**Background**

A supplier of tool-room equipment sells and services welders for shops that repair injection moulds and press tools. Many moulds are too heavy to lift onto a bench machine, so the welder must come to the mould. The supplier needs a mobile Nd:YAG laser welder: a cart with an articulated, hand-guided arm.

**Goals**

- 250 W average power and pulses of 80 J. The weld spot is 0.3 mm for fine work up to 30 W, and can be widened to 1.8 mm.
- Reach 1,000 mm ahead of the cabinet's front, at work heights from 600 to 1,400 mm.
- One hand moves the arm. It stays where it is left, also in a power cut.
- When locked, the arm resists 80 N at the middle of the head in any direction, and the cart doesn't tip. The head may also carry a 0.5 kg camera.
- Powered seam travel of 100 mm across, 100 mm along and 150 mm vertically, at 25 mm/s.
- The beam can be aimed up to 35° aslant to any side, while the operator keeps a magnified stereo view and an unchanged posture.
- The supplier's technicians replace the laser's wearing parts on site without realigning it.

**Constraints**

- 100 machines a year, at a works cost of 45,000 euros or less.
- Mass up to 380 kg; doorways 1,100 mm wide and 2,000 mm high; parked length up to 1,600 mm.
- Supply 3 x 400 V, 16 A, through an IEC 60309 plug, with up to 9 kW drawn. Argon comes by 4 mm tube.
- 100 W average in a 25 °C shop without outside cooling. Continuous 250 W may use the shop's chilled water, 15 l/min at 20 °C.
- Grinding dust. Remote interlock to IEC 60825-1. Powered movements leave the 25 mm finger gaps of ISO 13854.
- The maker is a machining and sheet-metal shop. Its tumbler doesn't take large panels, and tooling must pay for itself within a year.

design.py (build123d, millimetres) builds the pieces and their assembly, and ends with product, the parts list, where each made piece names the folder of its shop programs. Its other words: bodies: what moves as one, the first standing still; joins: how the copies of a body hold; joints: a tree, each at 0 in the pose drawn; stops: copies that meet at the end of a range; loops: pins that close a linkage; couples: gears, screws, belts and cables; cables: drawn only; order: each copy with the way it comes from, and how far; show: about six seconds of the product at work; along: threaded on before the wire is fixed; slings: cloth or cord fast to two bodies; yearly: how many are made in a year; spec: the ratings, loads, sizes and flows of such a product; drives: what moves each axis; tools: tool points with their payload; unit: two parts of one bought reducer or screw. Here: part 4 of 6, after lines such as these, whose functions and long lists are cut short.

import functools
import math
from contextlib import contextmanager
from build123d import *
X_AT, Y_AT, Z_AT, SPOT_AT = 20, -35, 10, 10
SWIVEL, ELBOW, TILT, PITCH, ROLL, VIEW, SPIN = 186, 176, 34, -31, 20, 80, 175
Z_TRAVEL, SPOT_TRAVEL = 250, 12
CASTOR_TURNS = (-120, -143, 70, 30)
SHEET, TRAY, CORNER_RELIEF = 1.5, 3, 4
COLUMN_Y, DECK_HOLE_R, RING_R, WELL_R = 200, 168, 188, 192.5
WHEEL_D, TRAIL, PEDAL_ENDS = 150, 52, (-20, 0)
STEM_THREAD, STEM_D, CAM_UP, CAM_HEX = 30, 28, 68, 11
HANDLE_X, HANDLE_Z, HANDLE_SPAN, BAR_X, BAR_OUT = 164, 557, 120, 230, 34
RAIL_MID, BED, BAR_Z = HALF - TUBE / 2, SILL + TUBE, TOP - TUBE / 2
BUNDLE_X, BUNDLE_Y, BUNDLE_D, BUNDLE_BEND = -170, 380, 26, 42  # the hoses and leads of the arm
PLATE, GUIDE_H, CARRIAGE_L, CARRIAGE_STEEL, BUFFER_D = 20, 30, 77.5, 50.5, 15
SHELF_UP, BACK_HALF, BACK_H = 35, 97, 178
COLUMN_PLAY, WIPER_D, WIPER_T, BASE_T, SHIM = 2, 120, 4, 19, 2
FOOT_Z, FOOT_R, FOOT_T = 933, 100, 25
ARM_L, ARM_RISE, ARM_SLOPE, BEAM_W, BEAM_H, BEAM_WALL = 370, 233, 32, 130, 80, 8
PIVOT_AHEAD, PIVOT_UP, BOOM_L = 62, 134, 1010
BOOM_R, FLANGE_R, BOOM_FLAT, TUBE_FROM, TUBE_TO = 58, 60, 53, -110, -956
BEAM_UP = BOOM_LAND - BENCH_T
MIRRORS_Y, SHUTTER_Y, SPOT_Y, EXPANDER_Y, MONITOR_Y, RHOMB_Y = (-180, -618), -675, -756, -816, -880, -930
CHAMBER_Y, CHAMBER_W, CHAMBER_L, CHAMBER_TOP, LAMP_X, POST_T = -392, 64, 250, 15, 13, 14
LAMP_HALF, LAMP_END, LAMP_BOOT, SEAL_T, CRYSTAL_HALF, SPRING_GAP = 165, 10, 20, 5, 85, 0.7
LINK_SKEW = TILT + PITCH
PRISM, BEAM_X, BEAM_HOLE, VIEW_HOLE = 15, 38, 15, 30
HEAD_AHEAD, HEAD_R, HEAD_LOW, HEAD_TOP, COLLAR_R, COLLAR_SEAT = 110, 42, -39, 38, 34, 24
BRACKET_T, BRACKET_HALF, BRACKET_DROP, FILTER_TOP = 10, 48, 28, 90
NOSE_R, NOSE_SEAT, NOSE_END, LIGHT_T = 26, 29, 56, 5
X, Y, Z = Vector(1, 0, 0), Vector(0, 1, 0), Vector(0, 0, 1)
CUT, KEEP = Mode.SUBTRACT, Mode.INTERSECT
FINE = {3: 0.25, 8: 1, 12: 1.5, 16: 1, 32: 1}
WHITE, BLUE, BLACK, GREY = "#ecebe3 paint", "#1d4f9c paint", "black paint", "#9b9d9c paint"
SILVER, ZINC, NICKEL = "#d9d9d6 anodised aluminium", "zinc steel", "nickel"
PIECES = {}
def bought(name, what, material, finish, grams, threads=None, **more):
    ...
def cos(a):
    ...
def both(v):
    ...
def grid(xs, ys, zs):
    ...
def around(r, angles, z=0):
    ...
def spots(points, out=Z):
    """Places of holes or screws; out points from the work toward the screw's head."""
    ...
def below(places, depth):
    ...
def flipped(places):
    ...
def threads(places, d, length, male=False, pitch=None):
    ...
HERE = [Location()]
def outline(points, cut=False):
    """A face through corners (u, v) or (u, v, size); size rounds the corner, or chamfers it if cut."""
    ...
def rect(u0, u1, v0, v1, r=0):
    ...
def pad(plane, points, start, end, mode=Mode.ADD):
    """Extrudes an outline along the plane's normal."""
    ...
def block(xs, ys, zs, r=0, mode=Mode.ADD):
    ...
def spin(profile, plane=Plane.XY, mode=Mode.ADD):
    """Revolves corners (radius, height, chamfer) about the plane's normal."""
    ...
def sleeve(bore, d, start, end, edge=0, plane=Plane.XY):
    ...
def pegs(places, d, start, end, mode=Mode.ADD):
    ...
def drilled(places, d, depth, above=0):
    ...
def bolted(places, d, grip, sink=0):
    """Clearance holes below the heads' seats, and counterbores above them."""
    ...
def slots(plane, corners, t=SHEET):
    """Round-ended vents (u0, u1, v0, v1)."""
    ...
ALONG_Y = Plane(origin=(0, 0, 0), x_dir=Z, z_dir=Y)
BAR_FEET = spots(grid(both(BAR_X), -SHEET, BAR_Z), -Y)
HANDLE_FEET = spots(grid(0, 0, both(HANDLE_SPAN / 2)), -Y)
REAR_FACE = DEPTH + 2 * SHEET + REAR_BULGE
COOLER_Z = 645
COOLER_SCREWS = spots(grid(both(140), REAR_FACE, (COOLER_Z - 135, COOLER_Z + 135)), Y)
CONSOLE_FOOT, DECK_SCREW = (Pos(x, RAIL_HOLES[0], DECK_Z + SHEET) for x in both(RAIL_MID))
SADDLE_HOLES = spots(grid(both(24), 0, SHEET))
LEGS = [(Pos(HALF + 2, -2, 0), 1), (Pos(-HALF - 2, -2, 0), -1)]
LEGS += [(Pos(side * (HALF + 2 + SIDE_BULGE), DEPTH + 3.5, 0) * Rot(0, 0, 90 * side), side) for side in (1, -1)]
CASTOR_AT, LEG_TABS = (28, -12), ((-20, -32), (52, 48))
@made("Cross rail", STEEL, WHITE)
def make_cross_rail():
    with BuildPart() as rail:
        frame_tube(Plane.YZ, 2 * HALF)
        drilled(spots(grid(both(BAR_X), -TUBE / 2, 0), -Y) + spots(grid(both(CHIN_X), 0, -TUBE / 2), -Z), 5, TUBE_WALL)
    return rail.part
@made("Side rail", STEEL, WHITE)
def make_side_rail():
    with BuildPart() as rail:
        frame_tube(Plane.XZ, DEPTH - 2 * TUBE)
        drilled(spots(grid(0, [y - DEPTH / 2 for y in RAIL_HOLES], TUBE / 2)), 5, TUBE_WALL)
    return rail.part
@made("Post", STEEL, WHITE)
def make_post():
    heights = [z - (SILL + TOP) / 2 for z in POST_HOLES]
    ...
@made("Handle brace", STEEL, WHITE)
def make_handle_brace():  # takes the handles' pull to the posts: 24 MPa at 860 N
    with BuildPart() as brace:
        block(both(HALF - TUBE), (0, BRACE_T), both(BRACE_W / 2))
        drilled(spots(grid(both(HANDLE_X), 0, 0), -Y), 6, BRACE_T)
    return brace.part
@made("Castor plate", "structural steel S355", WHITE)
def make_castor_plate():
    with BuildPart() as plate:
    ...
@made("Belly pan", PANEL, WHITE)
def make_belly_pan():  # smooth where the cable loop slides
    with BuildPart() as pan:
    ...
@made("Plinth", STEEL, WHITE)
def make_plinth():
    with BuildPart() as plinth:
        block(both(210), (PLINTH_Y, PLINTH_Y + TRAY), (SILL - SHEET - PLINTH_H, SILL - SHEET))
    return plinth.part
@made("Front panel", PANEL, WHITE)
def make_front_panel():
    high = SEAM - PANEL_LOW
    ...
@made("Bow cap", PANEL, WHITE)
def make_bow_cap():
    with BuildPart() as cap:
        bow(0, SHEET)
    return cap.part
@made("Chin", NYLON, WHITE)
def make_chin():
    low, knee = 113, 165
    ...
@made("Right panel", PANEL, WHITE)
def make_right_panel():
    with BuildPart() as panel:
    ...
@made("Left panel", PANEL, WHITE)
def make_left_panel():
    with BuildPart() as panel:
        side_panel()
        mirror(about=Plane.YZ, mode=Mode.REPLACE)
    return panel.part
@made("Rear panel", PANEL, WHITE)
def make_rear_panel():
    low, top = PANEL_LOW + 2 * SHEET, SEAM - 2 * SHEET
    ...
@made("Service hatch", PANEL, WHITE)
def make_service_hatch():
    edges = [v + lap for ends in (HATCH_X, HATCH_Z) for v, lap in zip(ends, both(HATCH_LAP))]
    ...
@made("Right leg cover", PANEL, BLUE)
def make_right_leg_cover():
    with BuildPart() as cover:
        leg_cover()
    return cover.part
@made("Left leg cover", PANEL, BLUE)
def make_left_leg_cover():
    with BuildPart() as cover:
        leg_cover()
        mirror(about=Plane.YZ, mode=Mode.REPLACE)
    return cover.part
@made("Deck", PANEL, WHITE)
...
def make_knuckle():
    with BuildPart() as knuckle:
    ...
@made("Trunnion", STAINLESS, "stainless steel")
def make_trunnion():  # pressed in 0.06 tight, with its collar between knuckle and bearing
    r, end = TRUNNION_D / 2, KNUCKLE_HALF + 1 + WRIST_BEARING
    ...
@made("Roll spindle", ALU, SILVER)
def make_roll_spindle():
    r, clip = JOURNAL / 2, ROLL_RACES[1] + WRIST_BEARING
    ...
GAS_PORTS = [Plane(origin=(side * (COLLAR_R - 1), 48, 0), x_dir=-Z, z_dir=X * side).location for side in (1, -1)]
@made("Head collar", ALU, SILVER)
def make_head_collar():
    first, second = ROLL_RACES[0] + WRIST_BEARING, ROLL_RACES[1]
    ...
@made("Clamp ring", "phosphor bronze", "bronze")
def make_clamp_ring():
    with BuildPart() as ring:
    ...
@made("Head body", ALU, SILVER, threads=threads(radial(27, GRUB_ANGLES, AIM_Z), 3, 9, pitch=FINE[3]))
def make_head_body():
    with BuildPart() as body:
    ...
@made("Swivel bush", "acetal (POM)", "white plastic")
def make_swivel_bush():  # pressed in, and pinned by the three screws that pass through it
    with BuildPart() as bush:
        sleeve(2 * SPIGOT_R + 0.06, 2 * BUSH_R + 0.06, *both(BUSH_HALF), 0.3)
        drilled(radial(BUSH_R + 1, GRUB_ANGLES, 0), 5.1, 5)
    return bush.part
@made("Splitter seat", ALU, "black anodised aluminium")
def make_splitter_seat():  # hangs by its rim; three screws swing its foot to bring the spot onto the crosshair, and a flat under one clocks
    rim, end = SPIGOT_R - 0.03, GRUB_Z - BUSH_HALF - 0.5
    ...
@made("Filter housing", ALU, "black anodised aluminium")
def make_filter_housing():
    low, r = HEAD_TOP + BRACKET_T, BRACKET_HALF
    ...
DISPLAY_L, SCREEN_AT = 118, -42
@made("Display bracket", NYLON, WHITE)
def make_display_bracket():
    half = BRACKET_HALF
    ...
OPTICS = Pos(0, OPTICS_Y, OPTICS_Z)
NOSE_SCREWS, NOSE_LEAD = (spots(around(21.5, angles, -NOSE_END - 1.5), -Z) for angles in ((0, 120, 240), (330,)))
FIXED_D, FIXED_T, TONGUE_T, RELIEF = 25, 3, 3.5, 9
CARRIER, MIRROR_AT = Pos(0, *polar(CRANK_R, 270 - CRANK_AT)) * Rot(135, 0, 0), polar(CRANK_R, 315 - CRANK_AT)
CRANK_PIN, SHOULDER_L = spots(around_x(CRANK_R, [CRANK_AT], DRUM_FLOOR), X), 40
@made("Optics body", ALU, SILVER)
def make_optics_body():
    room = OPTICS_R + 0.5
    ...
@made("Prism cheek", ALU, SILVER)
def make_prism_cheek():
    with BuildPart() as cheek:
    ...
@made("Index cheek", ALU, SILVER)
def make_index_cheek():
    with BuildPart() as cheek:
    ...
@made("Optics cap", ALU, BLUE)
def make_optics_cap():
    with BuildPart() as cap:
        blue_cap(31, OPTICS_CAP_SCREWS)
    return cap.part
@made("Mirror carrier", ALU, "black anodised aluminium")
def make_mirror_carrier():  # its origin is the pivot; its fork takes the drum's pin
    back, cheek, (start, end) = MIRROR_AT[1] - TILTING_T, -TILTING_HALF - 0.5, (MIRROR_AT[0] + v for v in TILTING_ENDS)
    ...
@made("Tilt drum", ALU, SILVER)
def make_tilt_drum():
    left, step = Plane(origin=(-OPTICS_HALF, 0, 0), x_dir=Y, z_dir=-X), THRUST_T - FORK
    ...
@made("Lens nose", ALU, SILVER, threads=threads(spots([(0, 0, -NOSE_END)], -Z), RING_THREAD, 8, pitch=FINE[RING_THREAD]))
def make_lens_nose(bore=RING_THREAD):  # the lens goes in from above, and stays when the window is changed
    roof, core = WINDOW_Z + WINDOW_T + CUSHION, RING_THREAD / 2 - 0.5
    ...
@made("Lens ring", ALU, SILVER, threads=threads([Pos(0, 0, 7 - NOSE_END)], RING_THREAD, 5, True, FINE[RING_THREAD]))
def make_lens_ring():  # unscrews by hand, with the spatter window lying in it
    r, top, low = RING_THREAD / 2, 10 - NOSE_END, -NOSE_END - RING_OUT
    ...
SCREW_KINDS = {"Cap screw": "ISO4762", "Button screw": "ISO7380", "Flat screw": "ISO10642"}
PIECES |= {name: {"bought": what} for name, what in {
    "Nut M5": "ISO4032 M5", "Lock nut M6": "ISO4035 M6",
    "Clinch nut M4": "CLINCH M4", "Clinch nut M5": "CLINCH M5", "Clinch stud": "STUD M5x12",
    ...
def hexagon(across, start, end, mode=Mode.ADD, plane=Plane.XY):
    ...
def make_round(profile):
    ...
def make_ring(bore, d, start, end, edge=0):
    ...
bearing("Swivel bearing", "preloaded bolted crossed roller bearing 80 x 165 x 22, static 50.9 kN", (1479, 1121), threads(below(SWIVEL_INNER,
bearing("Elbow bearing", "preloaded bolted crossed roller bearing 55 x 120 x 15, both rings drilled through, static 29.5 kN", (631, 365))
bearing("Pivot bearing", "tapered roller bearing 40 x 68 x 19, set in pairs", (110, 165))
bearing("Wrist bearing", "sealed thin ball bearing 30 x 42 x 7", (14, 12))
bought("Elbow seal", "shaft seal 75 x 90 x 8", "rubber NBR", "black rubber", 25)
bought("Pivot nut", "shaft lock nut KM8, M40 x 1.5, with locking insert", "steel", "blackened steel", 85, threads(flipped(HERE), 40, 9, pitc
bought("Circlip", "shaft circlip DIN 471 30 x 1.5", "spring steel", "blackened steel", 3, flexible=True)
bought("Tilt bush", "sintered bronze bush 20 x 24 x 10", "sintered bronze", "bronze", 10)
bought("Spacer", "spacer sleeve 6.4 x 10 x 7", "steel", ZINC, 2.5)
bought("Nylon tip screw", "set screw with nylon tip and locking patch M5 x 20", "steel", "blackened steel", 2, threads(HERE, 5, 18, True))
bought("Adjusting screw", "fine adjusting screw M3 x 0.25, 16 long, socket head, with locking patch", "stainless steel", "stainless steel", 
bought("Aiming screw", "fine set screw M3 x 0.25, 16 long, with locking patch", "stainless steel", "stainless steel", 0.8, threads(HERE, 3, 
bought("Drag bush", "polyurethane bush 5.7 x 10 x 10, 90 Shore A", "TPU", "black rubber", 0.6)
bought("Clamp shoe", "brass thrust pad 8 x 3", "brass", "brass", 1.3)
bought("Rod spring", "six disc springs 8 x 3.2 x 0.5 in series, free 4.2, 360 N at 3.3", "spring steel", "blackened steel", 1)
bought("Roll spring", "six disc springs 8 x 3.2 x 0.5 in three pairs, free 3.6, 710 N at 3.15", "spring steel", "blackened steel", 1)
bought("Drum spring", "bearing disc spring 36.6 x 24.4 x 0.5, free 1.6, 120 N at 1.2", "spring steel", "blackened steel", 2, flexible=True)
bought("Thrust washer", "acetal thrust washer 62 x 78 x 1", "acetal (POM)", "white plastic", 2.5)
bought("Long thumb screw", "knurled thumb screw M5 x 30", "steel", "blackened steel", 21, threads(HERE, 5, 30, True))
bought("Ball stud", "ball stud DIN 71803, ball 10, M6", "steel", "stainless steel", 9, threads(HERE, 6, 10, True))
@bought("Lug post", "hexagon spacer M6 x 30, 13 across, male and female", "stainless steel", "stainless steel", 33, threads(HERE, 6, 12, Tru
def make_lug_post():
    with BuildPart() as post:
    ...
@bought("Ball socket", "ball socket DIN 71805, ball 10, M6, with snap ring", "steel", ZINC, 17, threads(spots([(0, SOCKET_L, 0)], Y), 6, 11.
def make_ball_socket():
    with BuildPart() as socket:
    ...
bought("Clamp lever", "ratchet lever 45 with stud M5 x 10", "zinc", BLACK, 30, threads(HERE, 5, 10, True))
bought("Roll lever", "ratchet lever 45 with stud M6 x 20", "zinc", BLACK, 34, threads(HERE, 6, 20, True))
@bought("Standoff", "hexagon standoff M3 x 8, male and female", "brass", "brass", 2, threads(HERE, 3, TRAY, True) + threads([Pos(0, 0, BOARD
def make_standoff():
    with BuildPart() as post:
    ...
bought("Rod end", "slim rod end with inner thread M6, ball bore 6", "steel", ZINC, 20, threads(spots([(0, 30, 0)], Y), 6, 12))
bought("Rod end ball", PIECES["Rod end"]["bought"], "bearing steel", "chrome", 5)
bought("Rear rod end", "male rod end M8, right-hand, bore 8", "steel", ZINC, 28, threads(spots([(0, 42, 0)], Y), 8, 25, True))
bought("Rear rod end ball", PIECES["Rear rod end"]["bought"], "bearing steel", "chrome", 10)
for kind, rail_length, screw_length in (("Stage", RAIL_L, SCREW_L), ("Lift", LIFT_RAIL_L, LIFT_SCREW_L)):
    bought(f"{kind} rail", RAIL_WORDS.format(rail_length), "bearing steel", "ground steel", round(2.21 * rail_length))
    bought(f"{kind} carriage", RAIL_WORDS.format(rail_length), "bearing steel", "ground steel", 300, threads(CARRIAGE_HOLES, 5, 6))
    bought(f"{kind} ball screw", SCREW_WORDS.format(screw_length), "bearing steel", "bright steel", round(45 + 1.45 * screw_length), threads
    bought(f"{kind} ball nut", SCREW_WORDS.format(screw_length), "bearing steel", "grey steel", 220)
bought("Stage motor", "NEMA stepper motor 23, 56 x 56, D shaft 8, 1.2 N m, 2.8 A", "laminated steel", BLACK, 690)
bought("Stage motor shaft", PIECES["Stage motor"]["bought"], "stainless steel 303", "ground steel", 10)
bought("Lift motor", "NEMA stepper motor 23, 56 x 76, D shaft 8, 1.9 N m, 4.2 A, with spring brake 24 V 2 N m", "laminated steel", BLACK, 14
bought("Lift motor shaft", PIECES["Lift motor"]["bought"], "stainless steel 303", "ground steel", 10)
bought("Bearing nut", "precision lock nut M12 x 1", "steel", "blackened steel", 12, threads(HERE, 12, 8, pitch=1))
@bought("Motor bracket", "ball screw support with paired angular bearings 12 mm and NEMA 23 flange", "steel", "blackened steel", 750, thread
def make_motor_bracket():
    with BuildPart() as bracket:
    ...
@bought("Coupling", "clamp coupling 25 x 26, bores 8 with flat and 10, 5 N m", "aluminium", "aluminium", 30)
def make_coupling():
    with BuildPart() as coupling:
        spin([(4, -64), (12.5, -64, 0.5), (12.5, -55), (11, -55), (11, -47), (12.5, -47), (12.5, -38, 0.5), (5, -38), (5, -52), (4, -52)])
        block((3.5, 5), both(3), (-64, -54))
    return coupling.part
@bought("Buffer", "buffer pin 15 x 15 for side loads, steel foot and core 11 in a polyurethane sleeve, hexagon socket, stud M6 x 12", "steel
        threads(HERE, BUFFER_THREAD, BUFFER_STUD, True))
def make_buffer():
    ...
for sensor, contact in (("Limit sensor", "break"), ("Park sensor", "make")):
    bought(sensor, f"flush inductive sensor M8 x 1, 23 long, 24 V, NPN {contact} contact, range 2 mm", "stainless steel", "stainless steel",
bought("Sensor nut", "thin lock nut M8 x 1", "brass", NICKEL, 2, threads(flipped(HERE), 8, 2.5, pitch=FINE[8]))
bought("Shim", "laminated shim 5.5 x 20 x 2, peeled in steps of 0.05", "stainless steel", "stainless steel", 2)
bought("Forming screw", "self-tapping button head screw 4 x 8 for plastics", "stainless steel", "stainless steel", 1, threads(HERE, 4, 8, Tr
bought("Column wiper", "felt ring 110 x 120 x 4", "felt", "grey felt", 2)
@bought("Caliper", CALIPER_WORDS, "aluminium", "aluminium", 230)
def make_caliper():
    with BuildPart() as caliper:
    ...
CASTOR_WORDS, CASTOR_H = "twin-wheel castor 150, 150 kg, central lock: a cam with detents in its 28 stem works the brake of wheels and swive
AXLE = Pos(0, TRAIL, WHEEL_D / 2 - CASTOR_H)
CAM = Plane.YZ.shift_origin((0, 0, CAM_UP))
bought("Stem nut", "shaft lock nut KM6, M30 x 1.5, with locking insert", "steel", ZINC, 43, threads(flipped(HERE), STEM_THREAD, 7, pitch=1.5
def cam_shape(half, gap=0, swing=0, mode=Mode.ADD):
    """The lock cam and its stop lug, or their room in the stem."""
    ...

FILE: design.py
@bought("Castor stem", CASTOR_WORDS, "steel", ZINC, 420, threads([Pos(0, 0, 24)], STEM_THREAD, 22, True, 1.5))
def make_castor_stem():
    r, top = STEM_THREAD / 2, CAM_UP + 16
    with BuildPart() as stem:
        spin([(0, -54), (13, -54), (13, -50), (10, -50), (10, -5), (22, -5), (22, 0), (r, 0), (r, 24), (STEM_D / 2, 25), (STEM_D / 2, top, 1), (0, top)])
        cam_shape(r, 0.04, PEDAL_ENDS[0], CUT)
    return stem.part


@bought("Castor cam", CASTOR_WORDS, "steel", ZINC, 20)
def make_castor_cam():
    with BuildPart() as cam:
        cam_shape(11)
        hexagon(CAM_HEX, -11, 11, CUT, CAM)
    return cam.part


@bought("Castor body", CASTOR_WORDS, "PA6-GF30", "#ecebe3 plastic", 650)
def make_castor_body():
    with BuildPart() as body:
        spin([(0, -125), (23, -125, 8), (23, -5.05, 2), (10.05, -5.05), (10.05, -49.95), (13.05, -49.95), (13.05, -54.05), (0, -54.05)])
        sleeve(0, 112, -19, 19, 4, Plane(AXLE * Plane.YZ.location))
        drilled([AXLE * Plane.YZ.location], 14.1, 30, 30)
    return body.part


@bought("Castor wheels", CASTOR_WORDS, "PA6", "#ecebe3 plastic", 600)
def make_castor_wheels():
    side = [(7, 19.1), (14, 19.1), (14, 24), (63, 24), (63, 48), (58, 51), (0, 53)]
    with BuildPart() as wheels:
        spin(side + [(r, -x) for r, x in side[::-1]], Plane.YZ)
    return wheels.part


@bought("Castor tyre", CASTOR_WORDS, "polyurethane", "#6f7070 plastic", 150)
def make_castor_tyre():
    with BuildPart() as tyre:
        revolve(outline([(-12, 63), (12, 63), (12, WHEEL_D / 2, 7), (-12, WHEEL_D / 2, 7)]), Axis.X)
    return tyre.part


for word in ("Right", "Left"):
    bought(f"{word} pedal", f"rocker pedal with hexagon shaft 11 for central-lock castors, {word.lower()}", "steel", BLUE, 260)


def make_pedal(hand):
    y, z = CASTOR_AT[1], CASTOR_H + CAM_UP
    with BuildPart() as pedal:
        pad(Plane.YZ, [(-24, 282), (-37, 282, 5), (-41, 258, 20), (-53, 213, 4), (-41, 213, 3), (-33, 256), (-24, 262)], -34, 6)
        pad(Plane.YZ, [(-38, z + 9), (-38, z - 9), (y + 9, z - 9, 8), (y + 9, z + 9, 8)], -30, 2)
        hexagon(CAM_HEX, 2, CASTOR_AT[0] + 11, plane=Plane.YZ.shift_origin((0, y, z)))
        pegs(spots([(0, -50.5 + 1.6 * k, 220 + 6 * k) for k in range(4)], X), 3.5, -32, 4)  # tread ribs
        if hand < 0:
            mirror(about=Plane.YZ, mode=Mode.REPLACE)
    return pedal.part


@bought("Handle", "bow handle, 120 between holes", "PA6-GF30", "black plastic", 70)
def make_handle():
    end = HANDLE_SPAN / 2
    with BuildPart() as handle:
        half = [(0, end + 11), (-42, end + 9, 30), (-42, -end - 9, 30), (0, -end - 11), (0, 11 - end), (-28, 11 - end, 14), (-28, end - 11, 14), (0, end - 11)]
        pad(Plane.YZ, half, -12, 12)
        fillet([e for e in handle.edges() if abs(e.center().X) > 11 and e.center().Y < -1], 5)
        bolted(below(HANDLE_FEET, -9), 6, 9, 40)
    return handle.part


@bought("Push bar", "tubular handle 22 x 500 with end brackets", "aluminium", BLACK, 450)
def make_push_bar():
    with BuildPart() as bar:
        pegs(spots([(0, -BAR_OUT, BAR_Z)], X), 22, -BAR_X, BAR_X)
        for x in both(BAR_X):
            pad(Plane.YZ, [(-SHEET, BAR_Z - 15), (-SHEET, BAR_Z + 15), (-BAR_OUT - 13, BAR_Z + 13, 9), (-BAR_OUT - 13, BAR_Z - 13, 9)], x - 20, x + 20)
        bolted(below(BAR_FEET, -9), 6, 9, 45)
    return bar.part


PANEL_FACE = Pos(0, -72, 776) * Rot(72, 0, 0)
SCREEN_WORDS = "touch panel 5 inch, 24 V 5 W, with rail clamps"
PANEL_CLAMPS = spots(grid(both(66), -BAR_OUT, BAR_Z + 17))


@bought("Touch panel", SCREEN_WORDS, "aluminium", "#d5d4cf paint", 700, threads(PANEL_CLAMPS, 4, 6))
def make_touch_panel():
    with BuildPart() as panel:
        pad(Plane(PANEL_FACE), rect(-72, 72, -48, 48, 8), -26, 0)
        pad(Plane(PANEL_FACE), rect(-60, 60, -42, 38, 2), -1, 0, CUT)
        for x in both(66):
            pad(Plane.YZ, [(-56, BAR_Z - 21), (16 - BAR_OUT, BAR_Z - 21, 9), (16 - BAR_OUT, BAR_Z + 17, 9), (-14 - BAR_OUT, BAR_Z + 17, 9)], x - 5, x + 5)
        pad(Plane.YZ, [(0, BAR_Z - 11), (0, BAR_Z + 11), (-11 - BAR_OUT, BAR_Z + 11, 11), (-11 - BAR_OUT, BAR_Z - 11, 11)], -80, 80, CUT)
        drilled(PANEL_CLAMPS, 4, 10)
    return panel.part


@bought("Panel grip", SCREEN_WORDS, "PA6", "black plastic", 40)
def make_panel_grip():
    with BuildPart() as grip:
        pad(Plane.XY, [(70, -48), (-70, -48), (-70, -64, 4), (0, -68, 300), (70, -64, 4)], -20, 2)
    return grip.part


def make_pane(u, v, t, r=2):
    with BuildPart() as pane:
        block(u, v, (-t, 0), r)
    return pane.part


bought("Touch screen", SCREEN_WORDS, "glass", "#15171a plastic", 30)
CONSOLE = Pos(-328, 8, 918) * Rot(0, 0, -4)
CONSOLE_FACE = Pos(0, 62, 84) * Rot(68, 0, 0)
CONSOLE_WORDS = "joystick console with 5 inch display, 24 V 6 W, on an articulated arm"
bought("Console screen", CONSOLE_WORDS, "glass", "#5c605e plastic", 25)


@bought("Console", CONSOLE_WORDS, "ABS", "#25272a plastic", 1400)
def make_console():
    with BuildPart() as console:
        pad(Plane.XY, [(-72, -95, 34), (72, -95, 34), (92, -10, 150), (86, 92, 26), (-86, 92, 26), (-92, -10, 150)], 0, 42)
        fillet(console.edges().group_by(Axis.Z)[-1], 10)
        block(both(24), (-100, -84), (10, 34), 4, CUT)
        pad(Plane(CONSOLE_FACE), rect(-74, 74, -62, 50, 7), -24, 0)
        pad(Plane(CONSOLE_FACE), rect(-56, 56, -32, 36, 2), -1, 0, CUT)
        spin([(0, 42), (26, 42), (24, 49), (19, 50), (18, 56), (13, 57), (9, 66), (15, 70), (18, 104, 5), (0, 104)], Plane(Pos(0, -42, 0)))
        pegs(spots(grid((-44, -26, 26, 44), 0, 42)), 11, 0, 2)
    return console.part


@bought("Console arm", CONSOLE_WORDS, "aluminium", BLACK, 600, threads([CONSOLE_FOOT], 5, 10, True))
def make_console_arm():
    foot, head = CONSOLE_FOOT.position + Z * 24, (CONSOLE * Pos(0, 20, -22)).position
    with BuildPart() as arm:
        spin([(0, -10), (2.5, -10), (2.5, 0), (19, 0), (19, 40, 5), (0, 40)], Plane(CONSOLE_FOOT))
        pegs(spots([foot], head - foot), 18, 0, (head - foot).length)
        sleeve(0, 38, -36, 0, 3, Plane(CONSOLE * Pos(0, 20, 0)))
    return arm.part


CUFF_LOW = 14


@bought("Band clamp", "stepless band clamp 162 x 7", "stainless steel", "stainless steel", 18)
def make_band_clamp():
    with BuildPart() as clamp:
        sleeve(2 * CUFF_R + 2, 2 * CUFF_R + 3.2, CUFF_LOW + 2, CUFF_LOW + 9)
        block((CUFF_R + 1.2, CUFF_R + 5), both(5), (CUFF_LOW + 2, CUFF_LOW + 9))
    return clamp.part


@bought("Gaiter", "sewn gaiter of coated fabric, 376 x 160, with 225 of cloth from ring to cuff", "fabric", "black fabric", 190)
def make_gaiter():
    # Radius, height and share of the stage's offset at each fold; in the corners of the travel the cloth spans 174
    heights = (0, 20, 0, 28, 2, 36, 8, 45)
    folds = [(166 - 9 * k, z, k / (len(heights) - 1)) for k, z in enumerate(heights)]
    cuff = [(CUFF_R + 1, 45, 1), (CUFF_R + 1, CUFF_LOW, 1), (CUFF_R, CUFF_LOW, 1), (CUFF_R, 49, 1)]
    rims = [(RING_R, 0, 0), *folds, *cuff, *[(r, z + 4, f) for r, z, f in folds[::-1]], (169, 1, 0), (RING_R, 1, 0)]
    circles = [Edge.make_circle(r, Plane((f * X_AT, f * Y_AT, z))) for r, z, f in rims]
    with BuildPart() as gaiter:
        add(Solid(Shell([Face.make_surface_from_curves(a, b) for a, b in zip(circles, circles[1:] + circles[:1])])).fix())
    return gaiter.part


# Panel parts: what they are, their finish, grams, thread, depth behind the panel, and the head's profile
PANEL_PARTS = {
    "Main switch": ("lockable handle for a load switch, 22 mm", "black plastic", 60, 22, 14, [(24, 0), (24, 6, 2), (17, 6), (14, 24, 3), (0, 24)]),
    "Start switch": ("low-profile selector switch 22 mm, 24 V", "black plastic", 60, 22, 28, [(24, 0), (24, 6, 2), (17, 6), (14, 24, 3), (0, 24)]),
    "Interlock socket": ("circular socket, 4 poles, with bridging plug, for the remote interlock of IEC 60825-1", "black plastic", 35, 16, 18, [(11, 0), (11, 4), (8, 4), (8, 30, 2), (0, 30)]),
    "Gas knob": ("needle valve for argon, 4 mm tube", "black plastic", 60, 16, 30, [(10, 0), (10, 4), (8, 4), (8, 16, 1), (0, 16)]),
    "Key switch": ("key selector switch 22 mm, 24 V", "chrome", 60, 22, 40, [(14.5, 0), (14.5, 8, 2), (8, 8), (8, 16, 1), (0, 16)]),
    "Console socket": ("circular socket and plug, 12 poles", "black plastic", 40, 16, 18, [(11, 0), (11, 4), (8, 4), (8, 30), (4, 42), (0, 42)]),
    "Stop button": ("mushroom stop button 24 V, 16 mm, latching, two break contacts", "#d9481c plastic", 25, 16, 20, [(11, 0), (11, 8), (8, 8), (8, 12), (15, 12), (15, 22, 4), (0, 22)]),
    "Warning lamp": ("signal lamp 22 mm, 24 V 1 W", "#e9e7e0 plastic", 40, 22, 35, [(18, 0), (18, 8), (16, 8), (15, 34, 6), (0, 34)]),
    "Brake button": ("push button 16 mm for thick panels, 24 V", "stainless steel", 25, 16, 28, [(13, 0), (13, 4, 1.5), (6, 4), (6, 8, 1), (0, 8)]),
    "Cable gland": ("strain relief gland EN 62444 M20, closed on an 11 mm cable", "black plastic", 13, 20, 8, [(12.5, 0), (12.5, 19), (8, 27), (5.6, 27)]),
    "Small gland": ("strain relief gland EN 62444 M12, closed on a 5 mm cable", "black plastic", 4, 12, 7, [(7.5, 0), (7.5, 15), (5, 21), (2.6, 21)]),
    "Gas inlet": ("push-in bulkhead union M12 for 4 mm tube", "nickel", 8, 12, 12, [(8, 0), (8, 5), (5, 5), (5, 12), (2, 12)]),
    "Chiller coupling": ("recessed twin bulkhead coupling M50, self-sealing, for hose 12 x 9, with dust cap", "black plastic", 110, 50, 36, [(29, 0), (28, 2.5), (0, 2.5)]),
}
PANEL_PITCH = {12: 1.5, 16: 1, 20: 1.5, 22: 1.5, 50: 1.5}
for part_name, (words, look, weight, size, behind, _) in PANEL_PARTS.items():
    bought(part_name, words, "PA6", look, weight, threads(HERE, size, min(behind, 24), True, PANEL_PITCH[size]))
for size, fine in PANEL_PITCH.items():
    bought(f"Panel nut M{size}", f"panel nut M{size} x {fine}", "brass", ZINC, 5, threads(flipped(HERE), size, 4, pitch=fine))


def make_panel_part(name):
    *_, d, depth, head = PANEL_PARTS[name]
    with BuildPart() as part:
        spin([(head[-1][0], -depth), (d / 2, -depth, 0.6), (d / 2, 0), *head])
        if name in ("Main switch", "Start switch", "Key switch"):  # the grip, or the key
            pad(Plane.XZ, rect(*both(head[0][0] - 2), 5, 36, 5), *both(head[0][0] / 8))
    return part.part


@bought("Switch block", "load switch, 3 poles, 400 V 20 A, with terminal covers", "PA6", "grey plastic", 160)
def make_switch_block():
    with BuildPart() as switch:
        block(both(23), both(23), (-62, -6), 3)
        drilled(HERE, 22, 14)
    return switch.part


bought("Small plug", "snap-in hole plug 12", "PA6", "black plastic", 1)


def make_port_plug(hole):
    r = hole / 2
    return make_round([(r - 1.3, -8), (r - 0.4, -8), (r + 0.4, -2.5), (r + 0.4, -SHEET), (r - 0.1, -SHEET), (r - 0.1, 0), (r + 4, 0), (r + 3, 2.5), (0, 2.5), (0, 0), (r - 1.3, 0)])


for strip_name, (long, wide, _) in CABLE_WAYS.items():
    bought(strip_name, f"self-adhesive edge strip for 3 mm sheet, {2 * (long + wide) - 20} long", "PVC", "black plastic", round((long + wide) / 50, 1))


def make_edge_strip(name):
    with BuildPart() as strip:
        pad(Plane.XY, cable_way(name), -TRAY, 0)
        pad(Plane.XY, cable_way(name, -3), 0, 1)
        pad(Plane.XY, cable_way(name, 1), -TRAY, 1, CUT)
    return strip.part


@bought("Window lining", "self-adhesive polyamide slide angle 20 x 8 x 2, 750 long", "PA6", "white plastic", 44)
def make_window_lining():
    grown = lambda by: rect(*(v + side * by for v, side in zip(BASE_WINDOW, (-1, 1, -1, 1, 1))))
    with BuildPart() as lining:
        pad(Plane.XY, grown(0), -BASE_T, BASE_SKIN - 2)
        pad(Plane.XY, grown(6), -BASE_T - 2, -BASE_T)
        pad(Plane.XY, grown(-2), -BASE_T - 2, 0, CUT)
        fillet(lining.faces().sort_by(Axis.Z)[0].inner_wires()[0].edges(), 3)
    return lining.part


@bought("Edge bead", "self-adhesive round edge protector for 8 mm plate, 110 long", "PA6", "white plastic", 6)
def make_edge_bead():
    inner, outer, top = NOTCH_R - BEAD_R, NOTCH_R + 3, BEAM_WALL + 1.5
    section = [(inner, -1.5, BEAD_R), (outer, -1.5, 1), (outer, 0), (NOTCH_R, 0), (NOTCH_R, BEAM_WALL), (outer, BEAM_WALL), (outer, top, 1), (inner, top, BEAD_R)]
    with BuildPart() as bead:
        revolve(Plane.XZ.location * outline(section), Axis.Z, 180)
        for side in (1, -1):
            pad(Plane.XZ, [(side * p[0], *p[1:]) for p in section], 0, 15)
    return bead.part


bought("Sleeve bush", "rubber strain relief bush 26 x 36 x 10, tied on the bundle's sleeve", "rubber NBR", "black rubber", 6)


@bought("Bundle saddle", "two-hole saddle clamp 26, plastic coated", "steel", "black plastic", 25)
def make_bundle_saddle():
    arch = lambda r: [(-r, 0), (r, 0), (r, BUNDLE_D / 2 + r, r), (-r, BUNDLE_D / 2 + r, r)]
    with BuildPart() as saddle:
        block(both(32), both(10), (0, SHEET), 3)
        pad(Plane.XZ, arch(BUNDLE_D / 2 + SHEET), *both(10))
        pad(Plane.XZ, arch(BUNDLE_D / 2), *both(10), CUT)
        bolted(SADDLE_HOLES, 5, SHEET)
    return saddle.part


@bought("Grommet", "cable grommet 6, for a 9 hole in 1.5 sheet", "rubber NBR", "black rubber", 0.4)
def make_grommet():
    return make_round([(3.05, 1), (6, 1, 0.5), (6, 0), (4.5, 0), (4.5, -SHEET), (5.3, -SHEET), (4.3, -SHEET - 1.5), (3.05, -SHEET - 1.5)])


@bought("Terminal cup", "closed dished grommet 50, 14 deep, for 1.5 sheet", "rubber NBR", "black rubber", 9)
def make_terminal_cup():
    r, low = CUP_D / 2, -CUP_DEPTH - SHEET
    return make_round([(0, low), (r - 0.2, low, 1), (r + 0.6, -SHEET), (r, -SHEET), (r, 0), (r + 3, 0), (r + 3, 1, 0.5), (r - SHEET, 1, 0.5), (r - SHEET, -CUP_DEPTH, 1), (0, -CUP_DEPTH)])


bought("Toothed washer", "toothed lock washer DIN 6798 A 5.3, for an earth stud", "spring steel", ZINC, 0.25)


@bought("Earth lug", "ring terminal M5 for the earth wire, 2.5 mm2", "copper", "nickel", 2)
def make_earth_lug():
    with BuildPart() as lug:
        sleeve(5.3, 10, 0, 0.8)
        block((4, 16), both(2), (0, 0.8))
        pegs(spots([(0, 0, 2.6)], X), 4.6, 8, 16)
    return lug.part


@bought("Foot switch", "double foot switch 24 V on a plate", "aluminium", "#3a3c3e paint", 1500)
def make_foot_switch():
    with BuildPart() as switch:
        block(both(100), both(110), (0, 10), 10)
        for ys in ((-95, -10), (10, 95)):
            pad(Plane.YZ, [(ys[0], 10), (ys[1], 10), (ys[1], 40, 5), (ys[0], 26, 5)], -38, 38)
        for x in both(78):
            block((x - 12, x + 12), (10, 95), (10, 50), 10)
    return switch.part


@bought("Mains plug", "plug IEC 60309, 5 poles, 400 V 16 A", "PA6", "#b5231c plastic", 180)
def make_mains_plug():
    return make_round([(0, 0), (14, 0), (30, 40), (30, 90), (33, 90), (33, 96), (28, 96), (28, 132), (25, 132), (25, 100), (0, 100)])


# Units inside the cabinet
for unit_name, words, look, weight in (
        ("Stepper driver", "stepper driver, 24 V, 5.6 A peak, with stall detection and ready output", BLACK, 280),
        ("Control supply", "enclosed power supply 230 V to 24 V, 350 W, fused", "aluminium", 760),
        ("Simmer unit", "flashlamp simmer and ignition module for two lamps, 24 V 60 W, opto-isolated signals", "aluminium", 1800),
        ("Safety relay", "two-channel safety relay 24 V with cross-fault detection, four contacts 8 A, 45 x 99 x 115, on a DIN rail angle", "#e3b814 plastic", 420),
        ("Earth bar", "earth terminal bar, 16 ways", "brass", 150),
        ("Gas valve", "solenoid valve for argon, 24 V 4 W", "brass", 200),
        ("Charger", "capacitor charging supply 3 x 400 V to 900 V, 8 kJ/s, with fan, discharge resistor, and opto-isolated set-point and monitor", "aluminium", 15000),
        ("Pulse switch", "IGBT pulse module with choke and opto-isolated gate driver, 1200 V 400 A", GREY, 9000),
        ("Contactor", "contactor, 3 poles, 400 V 25 A, coil 24 V", "grey plastic", 500),
        ("Mains filter", "mains filter with circuit breaker, 3 x 400 V 16 A", "aluminium", 1400),
        ("Water tank", "tank for deionised water, 7 litres, filled, translucent, with filler, drain tap, and level and temperature switches", "#e8e8df plastic", 8000),
        ("Water pump", "magnetic drive pump 230 V 250 W, 14 l/min at 3 bar, with thermal cut-out and flow switch", BLACK, 3000),
        ("Water filter", "water filter with a deionising cartridge in its bypass", "#3f6fb5 plastic", 1500),
        ("Plate exchanger", "nickel-brazed stainless plate heat exchanger 73 x 190, 16 plates, 800 W/K at 14 l/min", "stainless steel", 1300),
        ("Brake pump", "hydraulic power unit 24 V 60 W, 160 bar, with release valve", GREY, 4000)):
    bought(unit_name, words, "PP" if "plastic" in look else "steel", look, weight)


def make_unit(name):
    (w, l, h), _ = UNITS[name]
    with BuildPart() as unit:
        block(both(10), both(l / 2 + 15), (0, LUG_T), 3)
        bolted(lugs(name), 5, LUG_T)
        if name in ("Water pump", "Water filter", "Brake pump"):  # a head, and a motor or bowl on it
            block(both(w / 2), both(l / 2), (0, h / 3), 8)
            sleeve(0, min(w, l) - 2, h / 3 - 5, h, 4)
        elif name == "Earth bar":
            block(both(w / 2), both(l / 2), (0, h))
        elif name == "Plate exchanger":
            pad(Plane.XZ, rect(*both(w / 2), 0, h, 16), *both(l / 2))
        elif name == "Water tank":
            block(both(w / 2), both(l / 2), (0, h - 16), 20)
            spin([(0, -20), (19, -20), (19, 34), (23, 34), (23, 48, 2), (0, 48)], Plane((w / 2, -42, h - 68), z_dir=(1, 0, 1)))  # filler
            pegs(spots([(w / 2, -30, 60)], X), 16, -5, 30)  # drain tap
        else:  # a case with terminal ledges and cooling slots
            block(both(w / 2), both(l / 2), (0, 0.6 * h))
            block(both(w / 2), both(l / 2 - 12), (0.6 * h, h))
            slots(Plane.XY.offset(h - 3), [(x - 2, x + 2, 18 - l / 2, l / 2 - 18) for x in range(10 - w // 2, w // 2 - 8, 20)], 3)
    return unit.part


@bought("Cooler", "water-to-air heat exchanger 300 x 300 with fan 230 V 90 W", "stainless steel", "aluminium", 8500, threads(below(COOLER_SCREWS, SHEET), 5, 10))
def make_cooler():
    face = REAR_FACE - SHEET
    with BuildPart() as cooler:
        block(both(150), (face - 50, face), (COOLER_Z - 150, COOLER_Z + 150))
        spin([(0, 0), (140, 0), (140, 35), (134, 35), (134, 6), (45, 6), (45, 35, 5), (0, 35)], Plane(origin=(0, face - 50, COOLER_Z), z_dir=-Y))
        drilled(below(COOLER_SCREWS, SHEET), 5, 11)
    return cooler.part


POLES = spots(grid(0, both(POLE), CAPACITOR_H))
bought("Stud insulator", "insulating disc 76 with a shoulder 20, for capacitor stud M12, 2.5 kV", "PA6", "white plastic", 10)
bought("Stud nut", "insulating cap nut M12 with collar, for capacitor stud", "PA6", "white plastic", 6, threads(flipped(HERE), 12, 14))


def make_stud_insulator():  # the nut's collar reaches into it: 6 of creepage from can to tray
    r = INSULATOR_HOLE / 2 - 0.2
    return make_round([(8.1, 0.2 - TRAY), (r, 0.2 - TRAY, 0.5), (r, 0), (38, 0), (38, INSULATOR_T), (8.1, INSULATOR_T)])


def make_stud_nut():
    with BuildPart() as nut:
        spin([(6.2, -4), (8, -4, 0.5), (8, 0), (12, 0), (12, 2.5), (0, 2.5), (0, 0), (6.2, 0)])
        hexagon(19, 2.5, 17)
        drilled(HERE, 12, 0, 14)
    return nut.part


@bought("Capacitor", "electrolytic capacitor 4700 uF 10 % 500 V, 77 x 105, sleeved, stud M12, with sharing resistor", "aluminium", "#23468c plastic", 700, threads(POLES, 5, 9) + threads(HERE, 12, 16, True))
def make_capacitor():
    with BuildPart() as can:
        spin([(0, -16), (6, -16, 0.8), (6, 0), (38.5, 0, 2), (38.5, CAPACITOR_H - 5, 2), (0, CAPACITOR_H - 5)])
        pegs(POLES, 13, -5, 0)
        drilled(POLES, 5, 9)
    return can.part


# ==== Bought optics and fittings of boom and head ====
bought("Drum display", "liquid crystal display module 123 x 37, 24 V 1 W", "glass", "#555d57 plastic", 110)
bought("Head display", "liquid crystal display module 80 x 54, 24 V 1 W", "glass", "#6f8a70 plastic", 45)
bought("Flashlamp", "xenon flashlamp 8 x 330, bore 7, arc 130, water cooled", "quartz glass", "clear", 29)
bought("Laser crystal", "Nd:YAG rod 6 x 170", "glass", "#c9a0c9 plastic", 22)
bought("Rear mirror", "laser mirror 20 x 5, 1064 nm, fully reflecting, convex", "glass", "clear", 4)
bought("Output mirror", "laser mirror 20 x 5, 1064 nm, partly reflecting", "glass", "clear", 4)
bought("Spreading lens", "concave lens 12.7, f -50, coated for 1064 nm", "glass", "clear", 1.2)
bought("Collimating lens", "convex lens 20, f 100, coated for 1064 nm", "glass", "clear", 3)
bought("Focusing lens", "achromat 35, f 150, coated for 1064 nm and visible light", "glass", "clear", 14)
bought("Spatter window", "fused silica window 28 x 2", "glass", "clear", 2.7)
bought("Viewing shutter", "liquid crystal shutter 40 x 8 with driver and sourcing dark sensor, 24 V, dark without power", "glass", "clear", 20)
bought("Infrared filter", "laser safety filter 40 x 3", "glass", "clear", 9)
bought("Splitter", "optically contacted dichroic cube 20, reflects 1064 nm, passes visible light", "glass", "clear", 18)
bought("Mirror prism", "right-angle prism mirror 15, 1064 nm", "glass", "clear", 4)
bought("Tilting mirror", "dielectric mirror 42 x 30 x 4, 99.7 % at 1064 nm and 97 % of visible light, from 45 to 65 degrees", "glass", "chrome", 11)
bought("Rhomb prism", "rhomboid prism 15, offset 38, fused silica", "glass", "clear", 19)
bought("Lamp connector", "push-on flashlamp terminal for 5 mm ends, in a silicone boot that grips 20 of the quartz, 30 kV", "brass", "white plastic", 10)
bought("Port seal", "bonded seal M12, 12.7 x 18 x 1.5, stainless steel and EPDM", "stainless steel", "stainless steel", 1)
bought("Slip ring brushes", "brush disc of a flat slip ring 46 x 64, two ways, 24 V", "FR4", "black plastic", 6)
bought("Slip ring tracks", "track disc of a flat slip ring 46 x 62, two ways, 24 V", "FR4", "black plastic", 5)


def make_flashlamp():
    end = [(4, LAMP_HALF - LAMP_END, 0.6), (2.5, LAMP_HALF - LAMP_END), (2.5, LAMP_HALF, 0.5), (0, LAMP_HALF)]
    return make_round(end + [(p[0], -p[1], *p[2:]) for p in end[::-1]])


def make_lamp_connector():
    mouth = -LAMP_END - LAMP_BOOT
    return make_round([(0, 0), (2.5, 0), (2.5, -LAMP_END), (4, -LAMP_END), (4, mouth), (6, mouth, 0.5), (6, 10, 1.5), (0, 10)])


@bought("Ring light", "LED ring light 54 x 35 x 5, 24 V 2 W", "aluminium", SILVER, 14)
def make_ring_light():
    with BuildPart() as ring:
        sleeve(35, 2 * NOSE_R + 2, -NOSE_END - LIGHT_T, -NOSE_END, 0.5)
        bolted(NOSE_SCREWS, 3, 2, 4)
    return ring.part


def make_prism(offset=0):
    h = PRISM / 2
    with BuildPart() as prism:
        pad(Plane.XY, [(-h, h), (h, -h), (offset + h, -h), (offset - h, h)] if offset else [(h, h), (-h, -h), (h, -h)], -h, h)
    return prism.part


@bought("Fixed mirror", "elliptical dielectric mirror 25 x 35.4 x 3, 99.7 % at 1064 nm and 97 % of visible light, at 45 degrees", "glass", "chrome", 4.6)
def make_fixed_mirror():
    with BuildPart() as glass:
        with BuildSketch():
            Ellipse(FIXED_D / 2, FIXED_D / 2 / cos(45))
        extrude(amount=-FIXED_T)
    return glass.part


@bought("Shoulder screw", "shoulder screw ISO 7379 6 x 40, M5", "steel", "blackened steel", 12, threads(HERE, 5, 9.5, True))
def make_shoulder_screw():
    with BuildPart() as screw:
        spin([(0, -9.5), (2.5, -9.5, 0.5), (2.5, 0), (2.995, 0), (2.995, SHOULDER_L), (5, SHOULDER_L), (5, SHOULDER_L + 4.5, 0.4), (0, SHOULDER_L + 4.5)])
        hexagon(3, SHOULDER_L + 2, SHOULDER_L + 4.5, CUT)
    return screw.part


CAVITY_WORDS = "glazed alumina reflector for two lamps, with three-bore glass flow tube bedded in silicone"


@bought("Flow tube", CAVITY_WORDS, "glass", "clear", 110)
def make_flow_tube():  # its 66 mm2 take 14 l/min: 3.1 m/s along lamps and electrodes, 4.2 along the rod
    lamps = spots(grid(both(LAMP_X), 0, 0), Y)
    with BuildPart() as tube:
        pad(Plane.XZ, rect(-19, 19, -8, 8, 8), -62, 62)
        pegs(lamps, 11.5, -92, 92)
        drilled(lamps, 9.5, 92, 92)
        drilled(spots([(0, 0, 0)], Y), 8.2, 62, 62)
    return tube.part


@bought("Reflector", CAVITY_WORDS, "ceramic", "white ceramic", 210)
def make_reflector():
    with BuildPart() as reflector:
        block(both(BATH_HALF - 0.2), both(10), (-BATH_FLOOR, CHAMBER_TOP + 0.5))
        block(both(BATH_HALF), both(BAFFLE_T / 2 + 0.4), (-BATH_FLOOR, CHAMBER_TOP + 1), mode=CUT)  # the baffle seal's groove
        block(both(REFLECTOR_HALF), both(62), both(BATH_FLOOR))
        pad(Plane.XZ, rect(-19, 19, -8, 8, 8), -62, 62, CUT)
    return reflector.part


@bought("Emission lamp", "self-adhesive light panel 190 x 42, yellow, 24 V 2 W", "PC", "#f0c410 plastic", 35)
def make_emission_lamp():
    with BuildPart() as lamp:
        block(both(21), both(95), (0, 4), 16)
        chamfer(lamp.edges().group_by(Axis.Z)[-1], 2)
    return lamp.part


@bought("Keypad", "self-adhesive membrane keypad, half round", "PET", "#f0c410 plastic", 4)
def make_keypad():
    with BuildPart() as keys:
        pegs([Pos(0, BRACKET_HALF - DISPLAY_L, 0)], 80, 0, 1)
        block(both(50), (-78, 0), (0, 1), mode=CUT)
    return keys.part


SCOPE_WORDS = "stereo microscope tube, 45 degrees, with base-reducing prisms and eyepieces 10x"  # two 6 mm paths, 8 apart, look down a way of 25 and more, and share a field of 13 x 17
EYES = [Pos(x, -44, 138) * Rot(45, 0, 0) for x in both(29)]


@bought("Microscope", SCOPE_WORDS, "aluminium", WHITE, 850, threads(below(EYES, -68), 27, 8, pitch=1))
def make_microscope():
    rows = [(FILTER_TOP, 49, -66, 49), (104, 56, -78, 51), (135, 55, -78, 51), (168, 45, -74, 47)]  # height, half width, nose, back
    with BuildPart() as scope:
        loft([Pos(0, 0, z) * outline(rect(-w, w, nose, back, 0.85 * w)) for z, w, nose, back in rows])
        pad(Plane.YZ, [(-92, FILTER_TOP), (60, FILTER_TOP), (60, 124), (25, 153, 50), (-17, 165, 20)], -60, 60, KEEP)
        crown = [f for f in scope.faces() if f.geom_type in (GeomType.PLANE, GeomType.CYLINDER) and f.center().Z > FILTER_TOP + 1]
        fillet([e for f in crown for e in f.edges() if sum(e in other.edges() for other in crown) == 1], 14)
        pad(Plane.XY, rect(-70, 70, -90, 70), 107, 108, CUT)  # seam
        _, w, nose, back = rows[1]
        pad(Plane.XY, rect(0.5 - w, w - 0.5, nose + 1.5, back - 1, 0.85 * w), 107, 108)
        spin([(0, FILTER_TOP - 10), (24.95, FILTER_TOP - 10), (24.95, FILTER_TOP - 9), (23, FILTER_TOP - 9), (23, FILTER_TOP - 3), (24.95, FILTER_TOP - 3), (24.95, FILTER_TOP), (0, FILTER_TOP)])
        pegs(EYES, 31, -12, 68)
        drilled(below(EYES, -68), 27, 8)
    return scope.part


@bought("Tube ring", SCOPE_WORDS, "PA6", "black plastic", 3)
def make_tube_ring():
    return make_ring(31, 37, 0, 2.5)


@bought("Eyepiece", SCOPE_WORDS, "aluminium", "black plastic", 120, threads([Pos(0, 0, 68)], 27, 6, True, 1))
def make_eyepiece():
    with BuildPart() as eyepiece:
        spin([(0, 62), (13.5, 62), (13.5, 68), (19, 68, 1), (19, 84), (21, 86), (21, 96), (23, 100), (23, 112, 2), (16, 112), (13, 104), (0, 104)])
        pegs(spots(around(18.8, range(5, 360, 15))), 2.4, 74, 83)  # grip ribs
    return eyepiece.part


HOSE_WORDS = "jointed gas hose 1/4 inch with tee, tap and ceramic nozzle, {}"
HOSE_START, BEAD = Pos(0, 0, 10) * Rot(0, 55, 0), 14
HOSES = {"Right": [(112, 62, -62), (131, 76, -112), (136, 72, -165), (144, 58, -212)], "Left": [(-100, 30, -75), (-88, -36, -160), (-57, -69, -205), (-25, -76, -236), (4, -68, -242), (32, -56, -234)]}
for hand in HOSES:
    bought(f"{hand} gas tee", HOSE_WORDS.format(hand.lower()), "brass", "chrome", 25, threads(HERE, 6, 6, True))
    bought(f"{hand} gas hose", HOSE_WORDS.format(hand.lower()), "acetal (POM)", "#1463a8 plastic", 35)
    bought(f"{hand} gas tap", HOSE_WORDS.format(hand.lower()), "acetal (POM)", "#f07a14 plastic", 3)
    bought(f"{hand} nozzle collar", HOSE_WORDS.format(hand.lower()), "PTFE", "white plastic", 5)
    bought(f"{hand} gas nozzle", HOSE_WORDS.format(hand.lower()), "ceramic", "#d98ba6 plastic", 10)


@functools.cache
def hose_beads(hand):
    """The place of each bead, and last that of the nozzle."""
    start = GAS_PORTS[hand == "Left"] * HOSE_START * Pos(0, 0, 44)
    path = Edge.make_spline([start.position, (start * Pos(0, 0, BEAD)).position, *HOSES[hand]])
    points = [path.position_at(k * BEAD / path.length) for k in range(int(path.length // BEAD) + 1)]
    beads = [spots([a], b - a)[0] for a, b in zip(points, points[1:])]
    return beads + [beads[-1] * Pos(0, 0, BEAD)]


def make_gas_hose(hand):
    bead = make_round([(0, -2), (4.5, -2), (4.5, 3.5), (8, 9), (8, BEAD - 2), (6, BEAD), (0, BEAD)])
    with BuildPart() as hose:
        pegs([GAS_PORTS[hand == "Left"] * HOSE_START], 14, 16, 44)
        with Locations(*hose_beads(hand)[:-1]):
            add(bead)
    return hose.part


@functools.cache
def make_gas_tee():
    with BuildPart() as tee:
        spin([(0, -6), (3, -6, 0.5), (3, 0), (7, 0), (7, 17, 2), (0, 17)])
        pegs([HOSE_START], 10, 0, 16)
    return tee.part


@functools.cache
def make_gas_tap():
    with BuildPart() as tap:
        sleeve(14, 17, 26, 34)
        block(both(2), (-14, -8), (27, 33))
        pad(Plane.YZ, rect(-23, -13, 18, 42, 4), -2.5, 2.5)
    return tap.part


def make_nozzle_collar():
    return make_round([(2.5, 0), (11, 0, 1), (11, 6), (7, 11), (2.5, 11)])


def make_gas_nozzle():
    return make_round([(2.5, 11), (6, 11), (6, 24), (4.5, 28), (4.5, 62, 0.8), (2.5, 62)])


@bought("Water elbow", "swivel elbow M12 x 1.5 with clamping nut for hose 12 x 9", "stainless steel 316", "stainless steel", 35, threads(HERE, 12, 9, True, FINE[12]))
def make_water_elbow():
    mouth = spots([(0, 0, ELBOW_UP)], X)
    with BuildPart() as elbow:
        spin([(0, -9), (6, -9, 0.5), (6, 0), (9, 0), (9, 17, 0.5), (0, 17)])
        pegs(mouth, 15.5, 0, 24)
        drilled(mouth, 9, 0, 24)
        drilled(mouth, WATER_D + 0.1, -12, 24)
        drilled(HERE, 8.5, 9, 14)
    return elbow.part


@bought("Beam shutter", "spring-closed laser safety shutter with dump and position switch, 24 V 5 W", "aluminium", BLACK, 220, threads(POST_FEET, 4, 10))
def make_beam_shutter():
    with BuildPart() as shutter:
        block(both(24), both(10), (-BEAM_UP, 22), 3)
        pegs(spots([(0, -10, -18)], -Y), 20, 0, 24)
        drilled(spots([(0, 10, 0)], Y), 12, 20)
        drilled(POST_FEET, 4, 10)
    return shutter.part


@bought("Mode aperture", "solenoid-switched ceramic aperture 4 for fine welds up to 30 W, RS-485, 24 V 2 W", "aluminium", BLACK, 40, threads(APERTURE_FEET, 4, 10))
def make_mode_aperture():
    with BuildPart() as aperture:
        block(both(15), both(5), (-BEAM_UP, 9), 2)
        drilled(spots([(0, 5, 0)], Y), 9, 10)
        drilled(APERTURE_FEET, 4, 10)
    return aperture.part


@bought("Energy monitor", "pulse energy sensor with beam sampler, RS-485, 24 V 1 W", "aluminium", BLACK, 60, threads(POST_FEET, 4, 10))
def make_energy_monitor():
    with BuildPart() as monitor:
        block(both(19), both(10), (-BEAM_UP, 14), 3)
        drilled(spots([(0, 10, 0)], Y), BEAM_HOLE, 20)
        drilled(POST_FEET, 4, 10)
    return monitor.part


@bought("Cover switch", "coded magnetic safety switch 36 x 13, two reed contacts, 24 V, closed within 8 mm", "PA6", "#b5231c plastic", 20)
def make_cover_switch():
    with BuildPart() as switch:
        block((SWITCH_FACE - 13, SWITCH_FACE), both(18), (-BEAM_UP, 4), 2)
        bolted(SWITCH_SCREWS, 3, 6, 30)
    return switch.part


@bought("Cover magnet", "coded magnet for a safety switch, on a self-adhesive foot", "PA6", "#b5231c plastic", 12)
def make_cover_magnet():
    with BuildPart() as magnet:
        sleeve(0, 2 * BOOM_R, *both(18), plane=ALONG_Y)
        block((SWITCH_FACE + 5, FLANGE_R), both(18), both(6.5), mode=KEEP)
    return magnet.part


SPOT_WORDS = "miniature linear actuator, 12 travel, stepper motor with lead screw, home switch and RS-485 driver, 24 V 6 W, 20 N"


def dovetail(gap):
    return [(-4 - gap, SPOT_TOP - 9), (4 + gap, SPOT_TOP - 9), (6 + gap, SPOT_TOP - 5 + gap), (-6 - gap, SPOT_TOP - 5 + gap)]


@bought("Spot stage", SPOT_WORDS, "aluminium", "black anodised aluminium", 150, threads(SPOT_FEET, 4, 10))
def make_spot_stage():
    with BuildPart() as stage:
        block(both(15), (-SPOT_TRAVEL - 16, 44), (-BEAM_UP, SPOT_TOP - 1))
        block(both(15), (-SPOT_TRAVEL - 12, 12), (SPOT_TOP - 9, 0), mode=CUT)
        pad(Plane.XZ, dovetail(0), -12, SPOT_TRAVEL + 12)
        drilled(SPOT_FEET, 4, 10)
    return stage.part


@bought("Spot carriage", SPOT_WORDS, "aluminium", "aluminium", 15, threads(below(HOLDER_SCREWS, HOLDER_H), 3, 8))
def make_spot_carriage():
    with BuildPart() as carriage:
        block(both(15), both(12), (SPOT_TOP - 8.98, SPOT_TOP))
        pad(Plane.XZ, dovetail(0.02), -12, 12, CUT)
        drilled(below(HOLDER_SCREWS, HOLDER_H), 3, 8)
    return carriage.part


@bought("Ball plunger", "ball plunger M4 x 9, slot, steel, heavy spring, 12 to 18 N over a stroke of 0.8", "steel", "blackened steel", 1, threads(HERE, 4, 9, True))
def make_ball_plunger():  # seated in an index hole, its ball is still pressed back by 0.4
    with BuildPart() as plunger:
        sleeve(0, 4, -9, 0, 0.3)
        with Locations((0, 0, -0.83)):
            Sphere(1.25)
    return plunger.part


# ==== Links, and the place of every copy in the order of assembly ====
# Screws are A2-70, those of calipers, nut blocks and handles 12.9; in stage, arm and head they go in with thread locker.
PLACES, BODIES, JOINS, ORDER = {}, {"cart": []}, [], []
BENCH = [ORDER]

class Link:
    """A body, and a frame on it."""

    def __init__(self, body, frame):
        self.body, self.frame = body, frame

    def at(self, place, body=None):
        return Link(body or self.body, self.frame * place)

    def point(self, *p):
        return [round(v, 3) for v in (self.frame * Pos(*(p or (0, 0, 0)))).position]

    def way(self, v):
        return [round(c, 6) for c in (self.frame * Pos(v)).position - self.frame.position]

    def add(self, name, places=HERE):
        first = len(PLACES.setdefault(name, []))
        PLACES[name] += [self.frame * p for p in places]
        names = [f"{name}-{k + 1}" for k in range(first, len(PLACES[name]))]
        BODIES.setdefault(self.body, []).extend(names)
        return names

    def step(self, names, way=Z, travel=120):
        """way is the side that they come from, or a list of moves from their place outward."""
        BENCH[-1].append({"put": names, **({"path": [self.way(Vector(v)) for v in way]} if isinstance(way, list) else {"from": self.way(way), "travel": travel})})
        return names

    def put(self, name, places=HERE, way=Z, travel=120, **joins):
        """Puts copies in from one side; press="Host-1" and the like join them to it."""
        names = self.step(self.add(name, places), way, travel)
        JOINS.extend([n, host, how] for how, hosts in joins.items() for host in ([hosts] if isinstance(hosts, str) else hosts) for n in names)
        return names

    def insert(self, name, places, travel=40, side=1, **joins):
        """Puts each copy in along its own axis."""
        ways = {}
        for place in places:
            ways.setdefault(tuple(round(side * c, 6) for c in Plane(place).z_dir), []).append(place)
        return [n for way, same in ways.items() for n in self.put(name, same, Vector(way), travel, **joins)]

    def screw(self, kind, d, length, places, spare=8, finish="stainless steel"):
        name = f"{kind} screw M{d}x{length}"
        PIECES[name] = {"bought": f"{SCREW_KINDS[kind + ' screw']} M{d}x{length}", "finish": finish}
        return self.insert(name, places, length + spare)

    def panel_part(self, name, places, thickness=SHEET, then=()):
        *_, d, depth, _ = PANEL_PARTS[name]
        self.insert(name, places, 60)
        self.put(f"Panel nut M{d}", flipped(below(places, thickness)), [Plane(places[0]).z_dir * -depth, *then])

    def bearing(self, name, inner, place, side=1, travel=60):
        """A bearing with its outer ring on this link."""
        return self.at(place).step(self.add(f"{name} outer ring", [place]) + self.at(place, inner.body).add(f"{name} inner ring"), Z * side, travel)

    @contextmanager
    def aside(self, group, way=Z, travel=200):
        """What is put within is built on the bench, and then comes in as one."""
        BENCH.append([])
        yield
        steps = BENCH.pop()
        BENCH[-1].append({"group": group, "steps": steps})
        self.step(["@" + group], way, travel)


cart = Link("cart", Location())
base = cart.at(Pos(0, COLUMN_Y, BED + SHIM + BASE_T))
cross = base.at(Pos(X_AT, 0, GUIDE_H + PLATE), "cross slide")
tower = cross.at(Pos(0, Y_AT, GUIDE_H + PLATE), "tower")
lift = tower.at(Pos(0, 0, SHELF_UP + Z_AT), "lift")
column = lift.at(Rot(0, 0, SWIVEL), "lower arm")
arm = column.at(Pos(0, 0, FOOT_Z - SHELF_Z))
barrel = arm.at(BARREL)
yoke = barrel.at(Rot(0, 0, ELBOW), "yoke")
neck = yoke.at(PIVOT)
boom = neck.at(Rot(TILT, 0, 0), "boom")
rod = neck.at(ROD_PIN * Rot(TILT - LINK_SKEW, 0, 0), "levelling rod")
rod_slide = rod.at(Location(), "rod slide")
spot = boom.at(Pos(0, SPOT_Y - SPOT_AT, 0), "spot lens")
wrist = boom.at(Pos(0, -BOOM_L, 0))
knuckle = wrist.at(Rot(PITCH, 0, 0), "knuckle")
head = knuckle.at(Rot(0, ROLL, 0) * Pos(0, -HEAD_AHEAD, 0), "head")
viewer = head.at(Rot(0, 0, VIEW), "viewer")
optics = head.at(Rot(0, 0, SPIN), "optics")
lens = optics.at(OPTICS, "lens")
carrier = optics.at(OPTICS * CARRIER, "mirror carrier")
CASTORS = [cart.at(leg * Pos(hand * CASTOR_AT[0], CASTOR_AT[1], CASTOR_H) * Rot(0, 0, turn - leg.orientation.Z), f"castor {k + 1}") for k, ((leg, hand), turn) in enumerate(zip(LEGS, CASTOR_TURNS))]
PEDALS = [cart.at(leg * Pos(hand * CASTOR_AT[0], CASTOR_AT[1], CASTOR_H), f"pedal {k + 1}") for k, (leg, hand) in enumerate(LEGS)]
SPINDLES = {"x": base.at(X_DRIVE, "x screw"), "y": cross.at(Y_DRIVE, "y screw"), "z": tower.at(Z_DRIVE, "z screw")}
PEDAL_AT, PLUG_AT = Pos(-240, 900, 0), Pos(20, 1000, 33) * Rot(0, -90, 0)
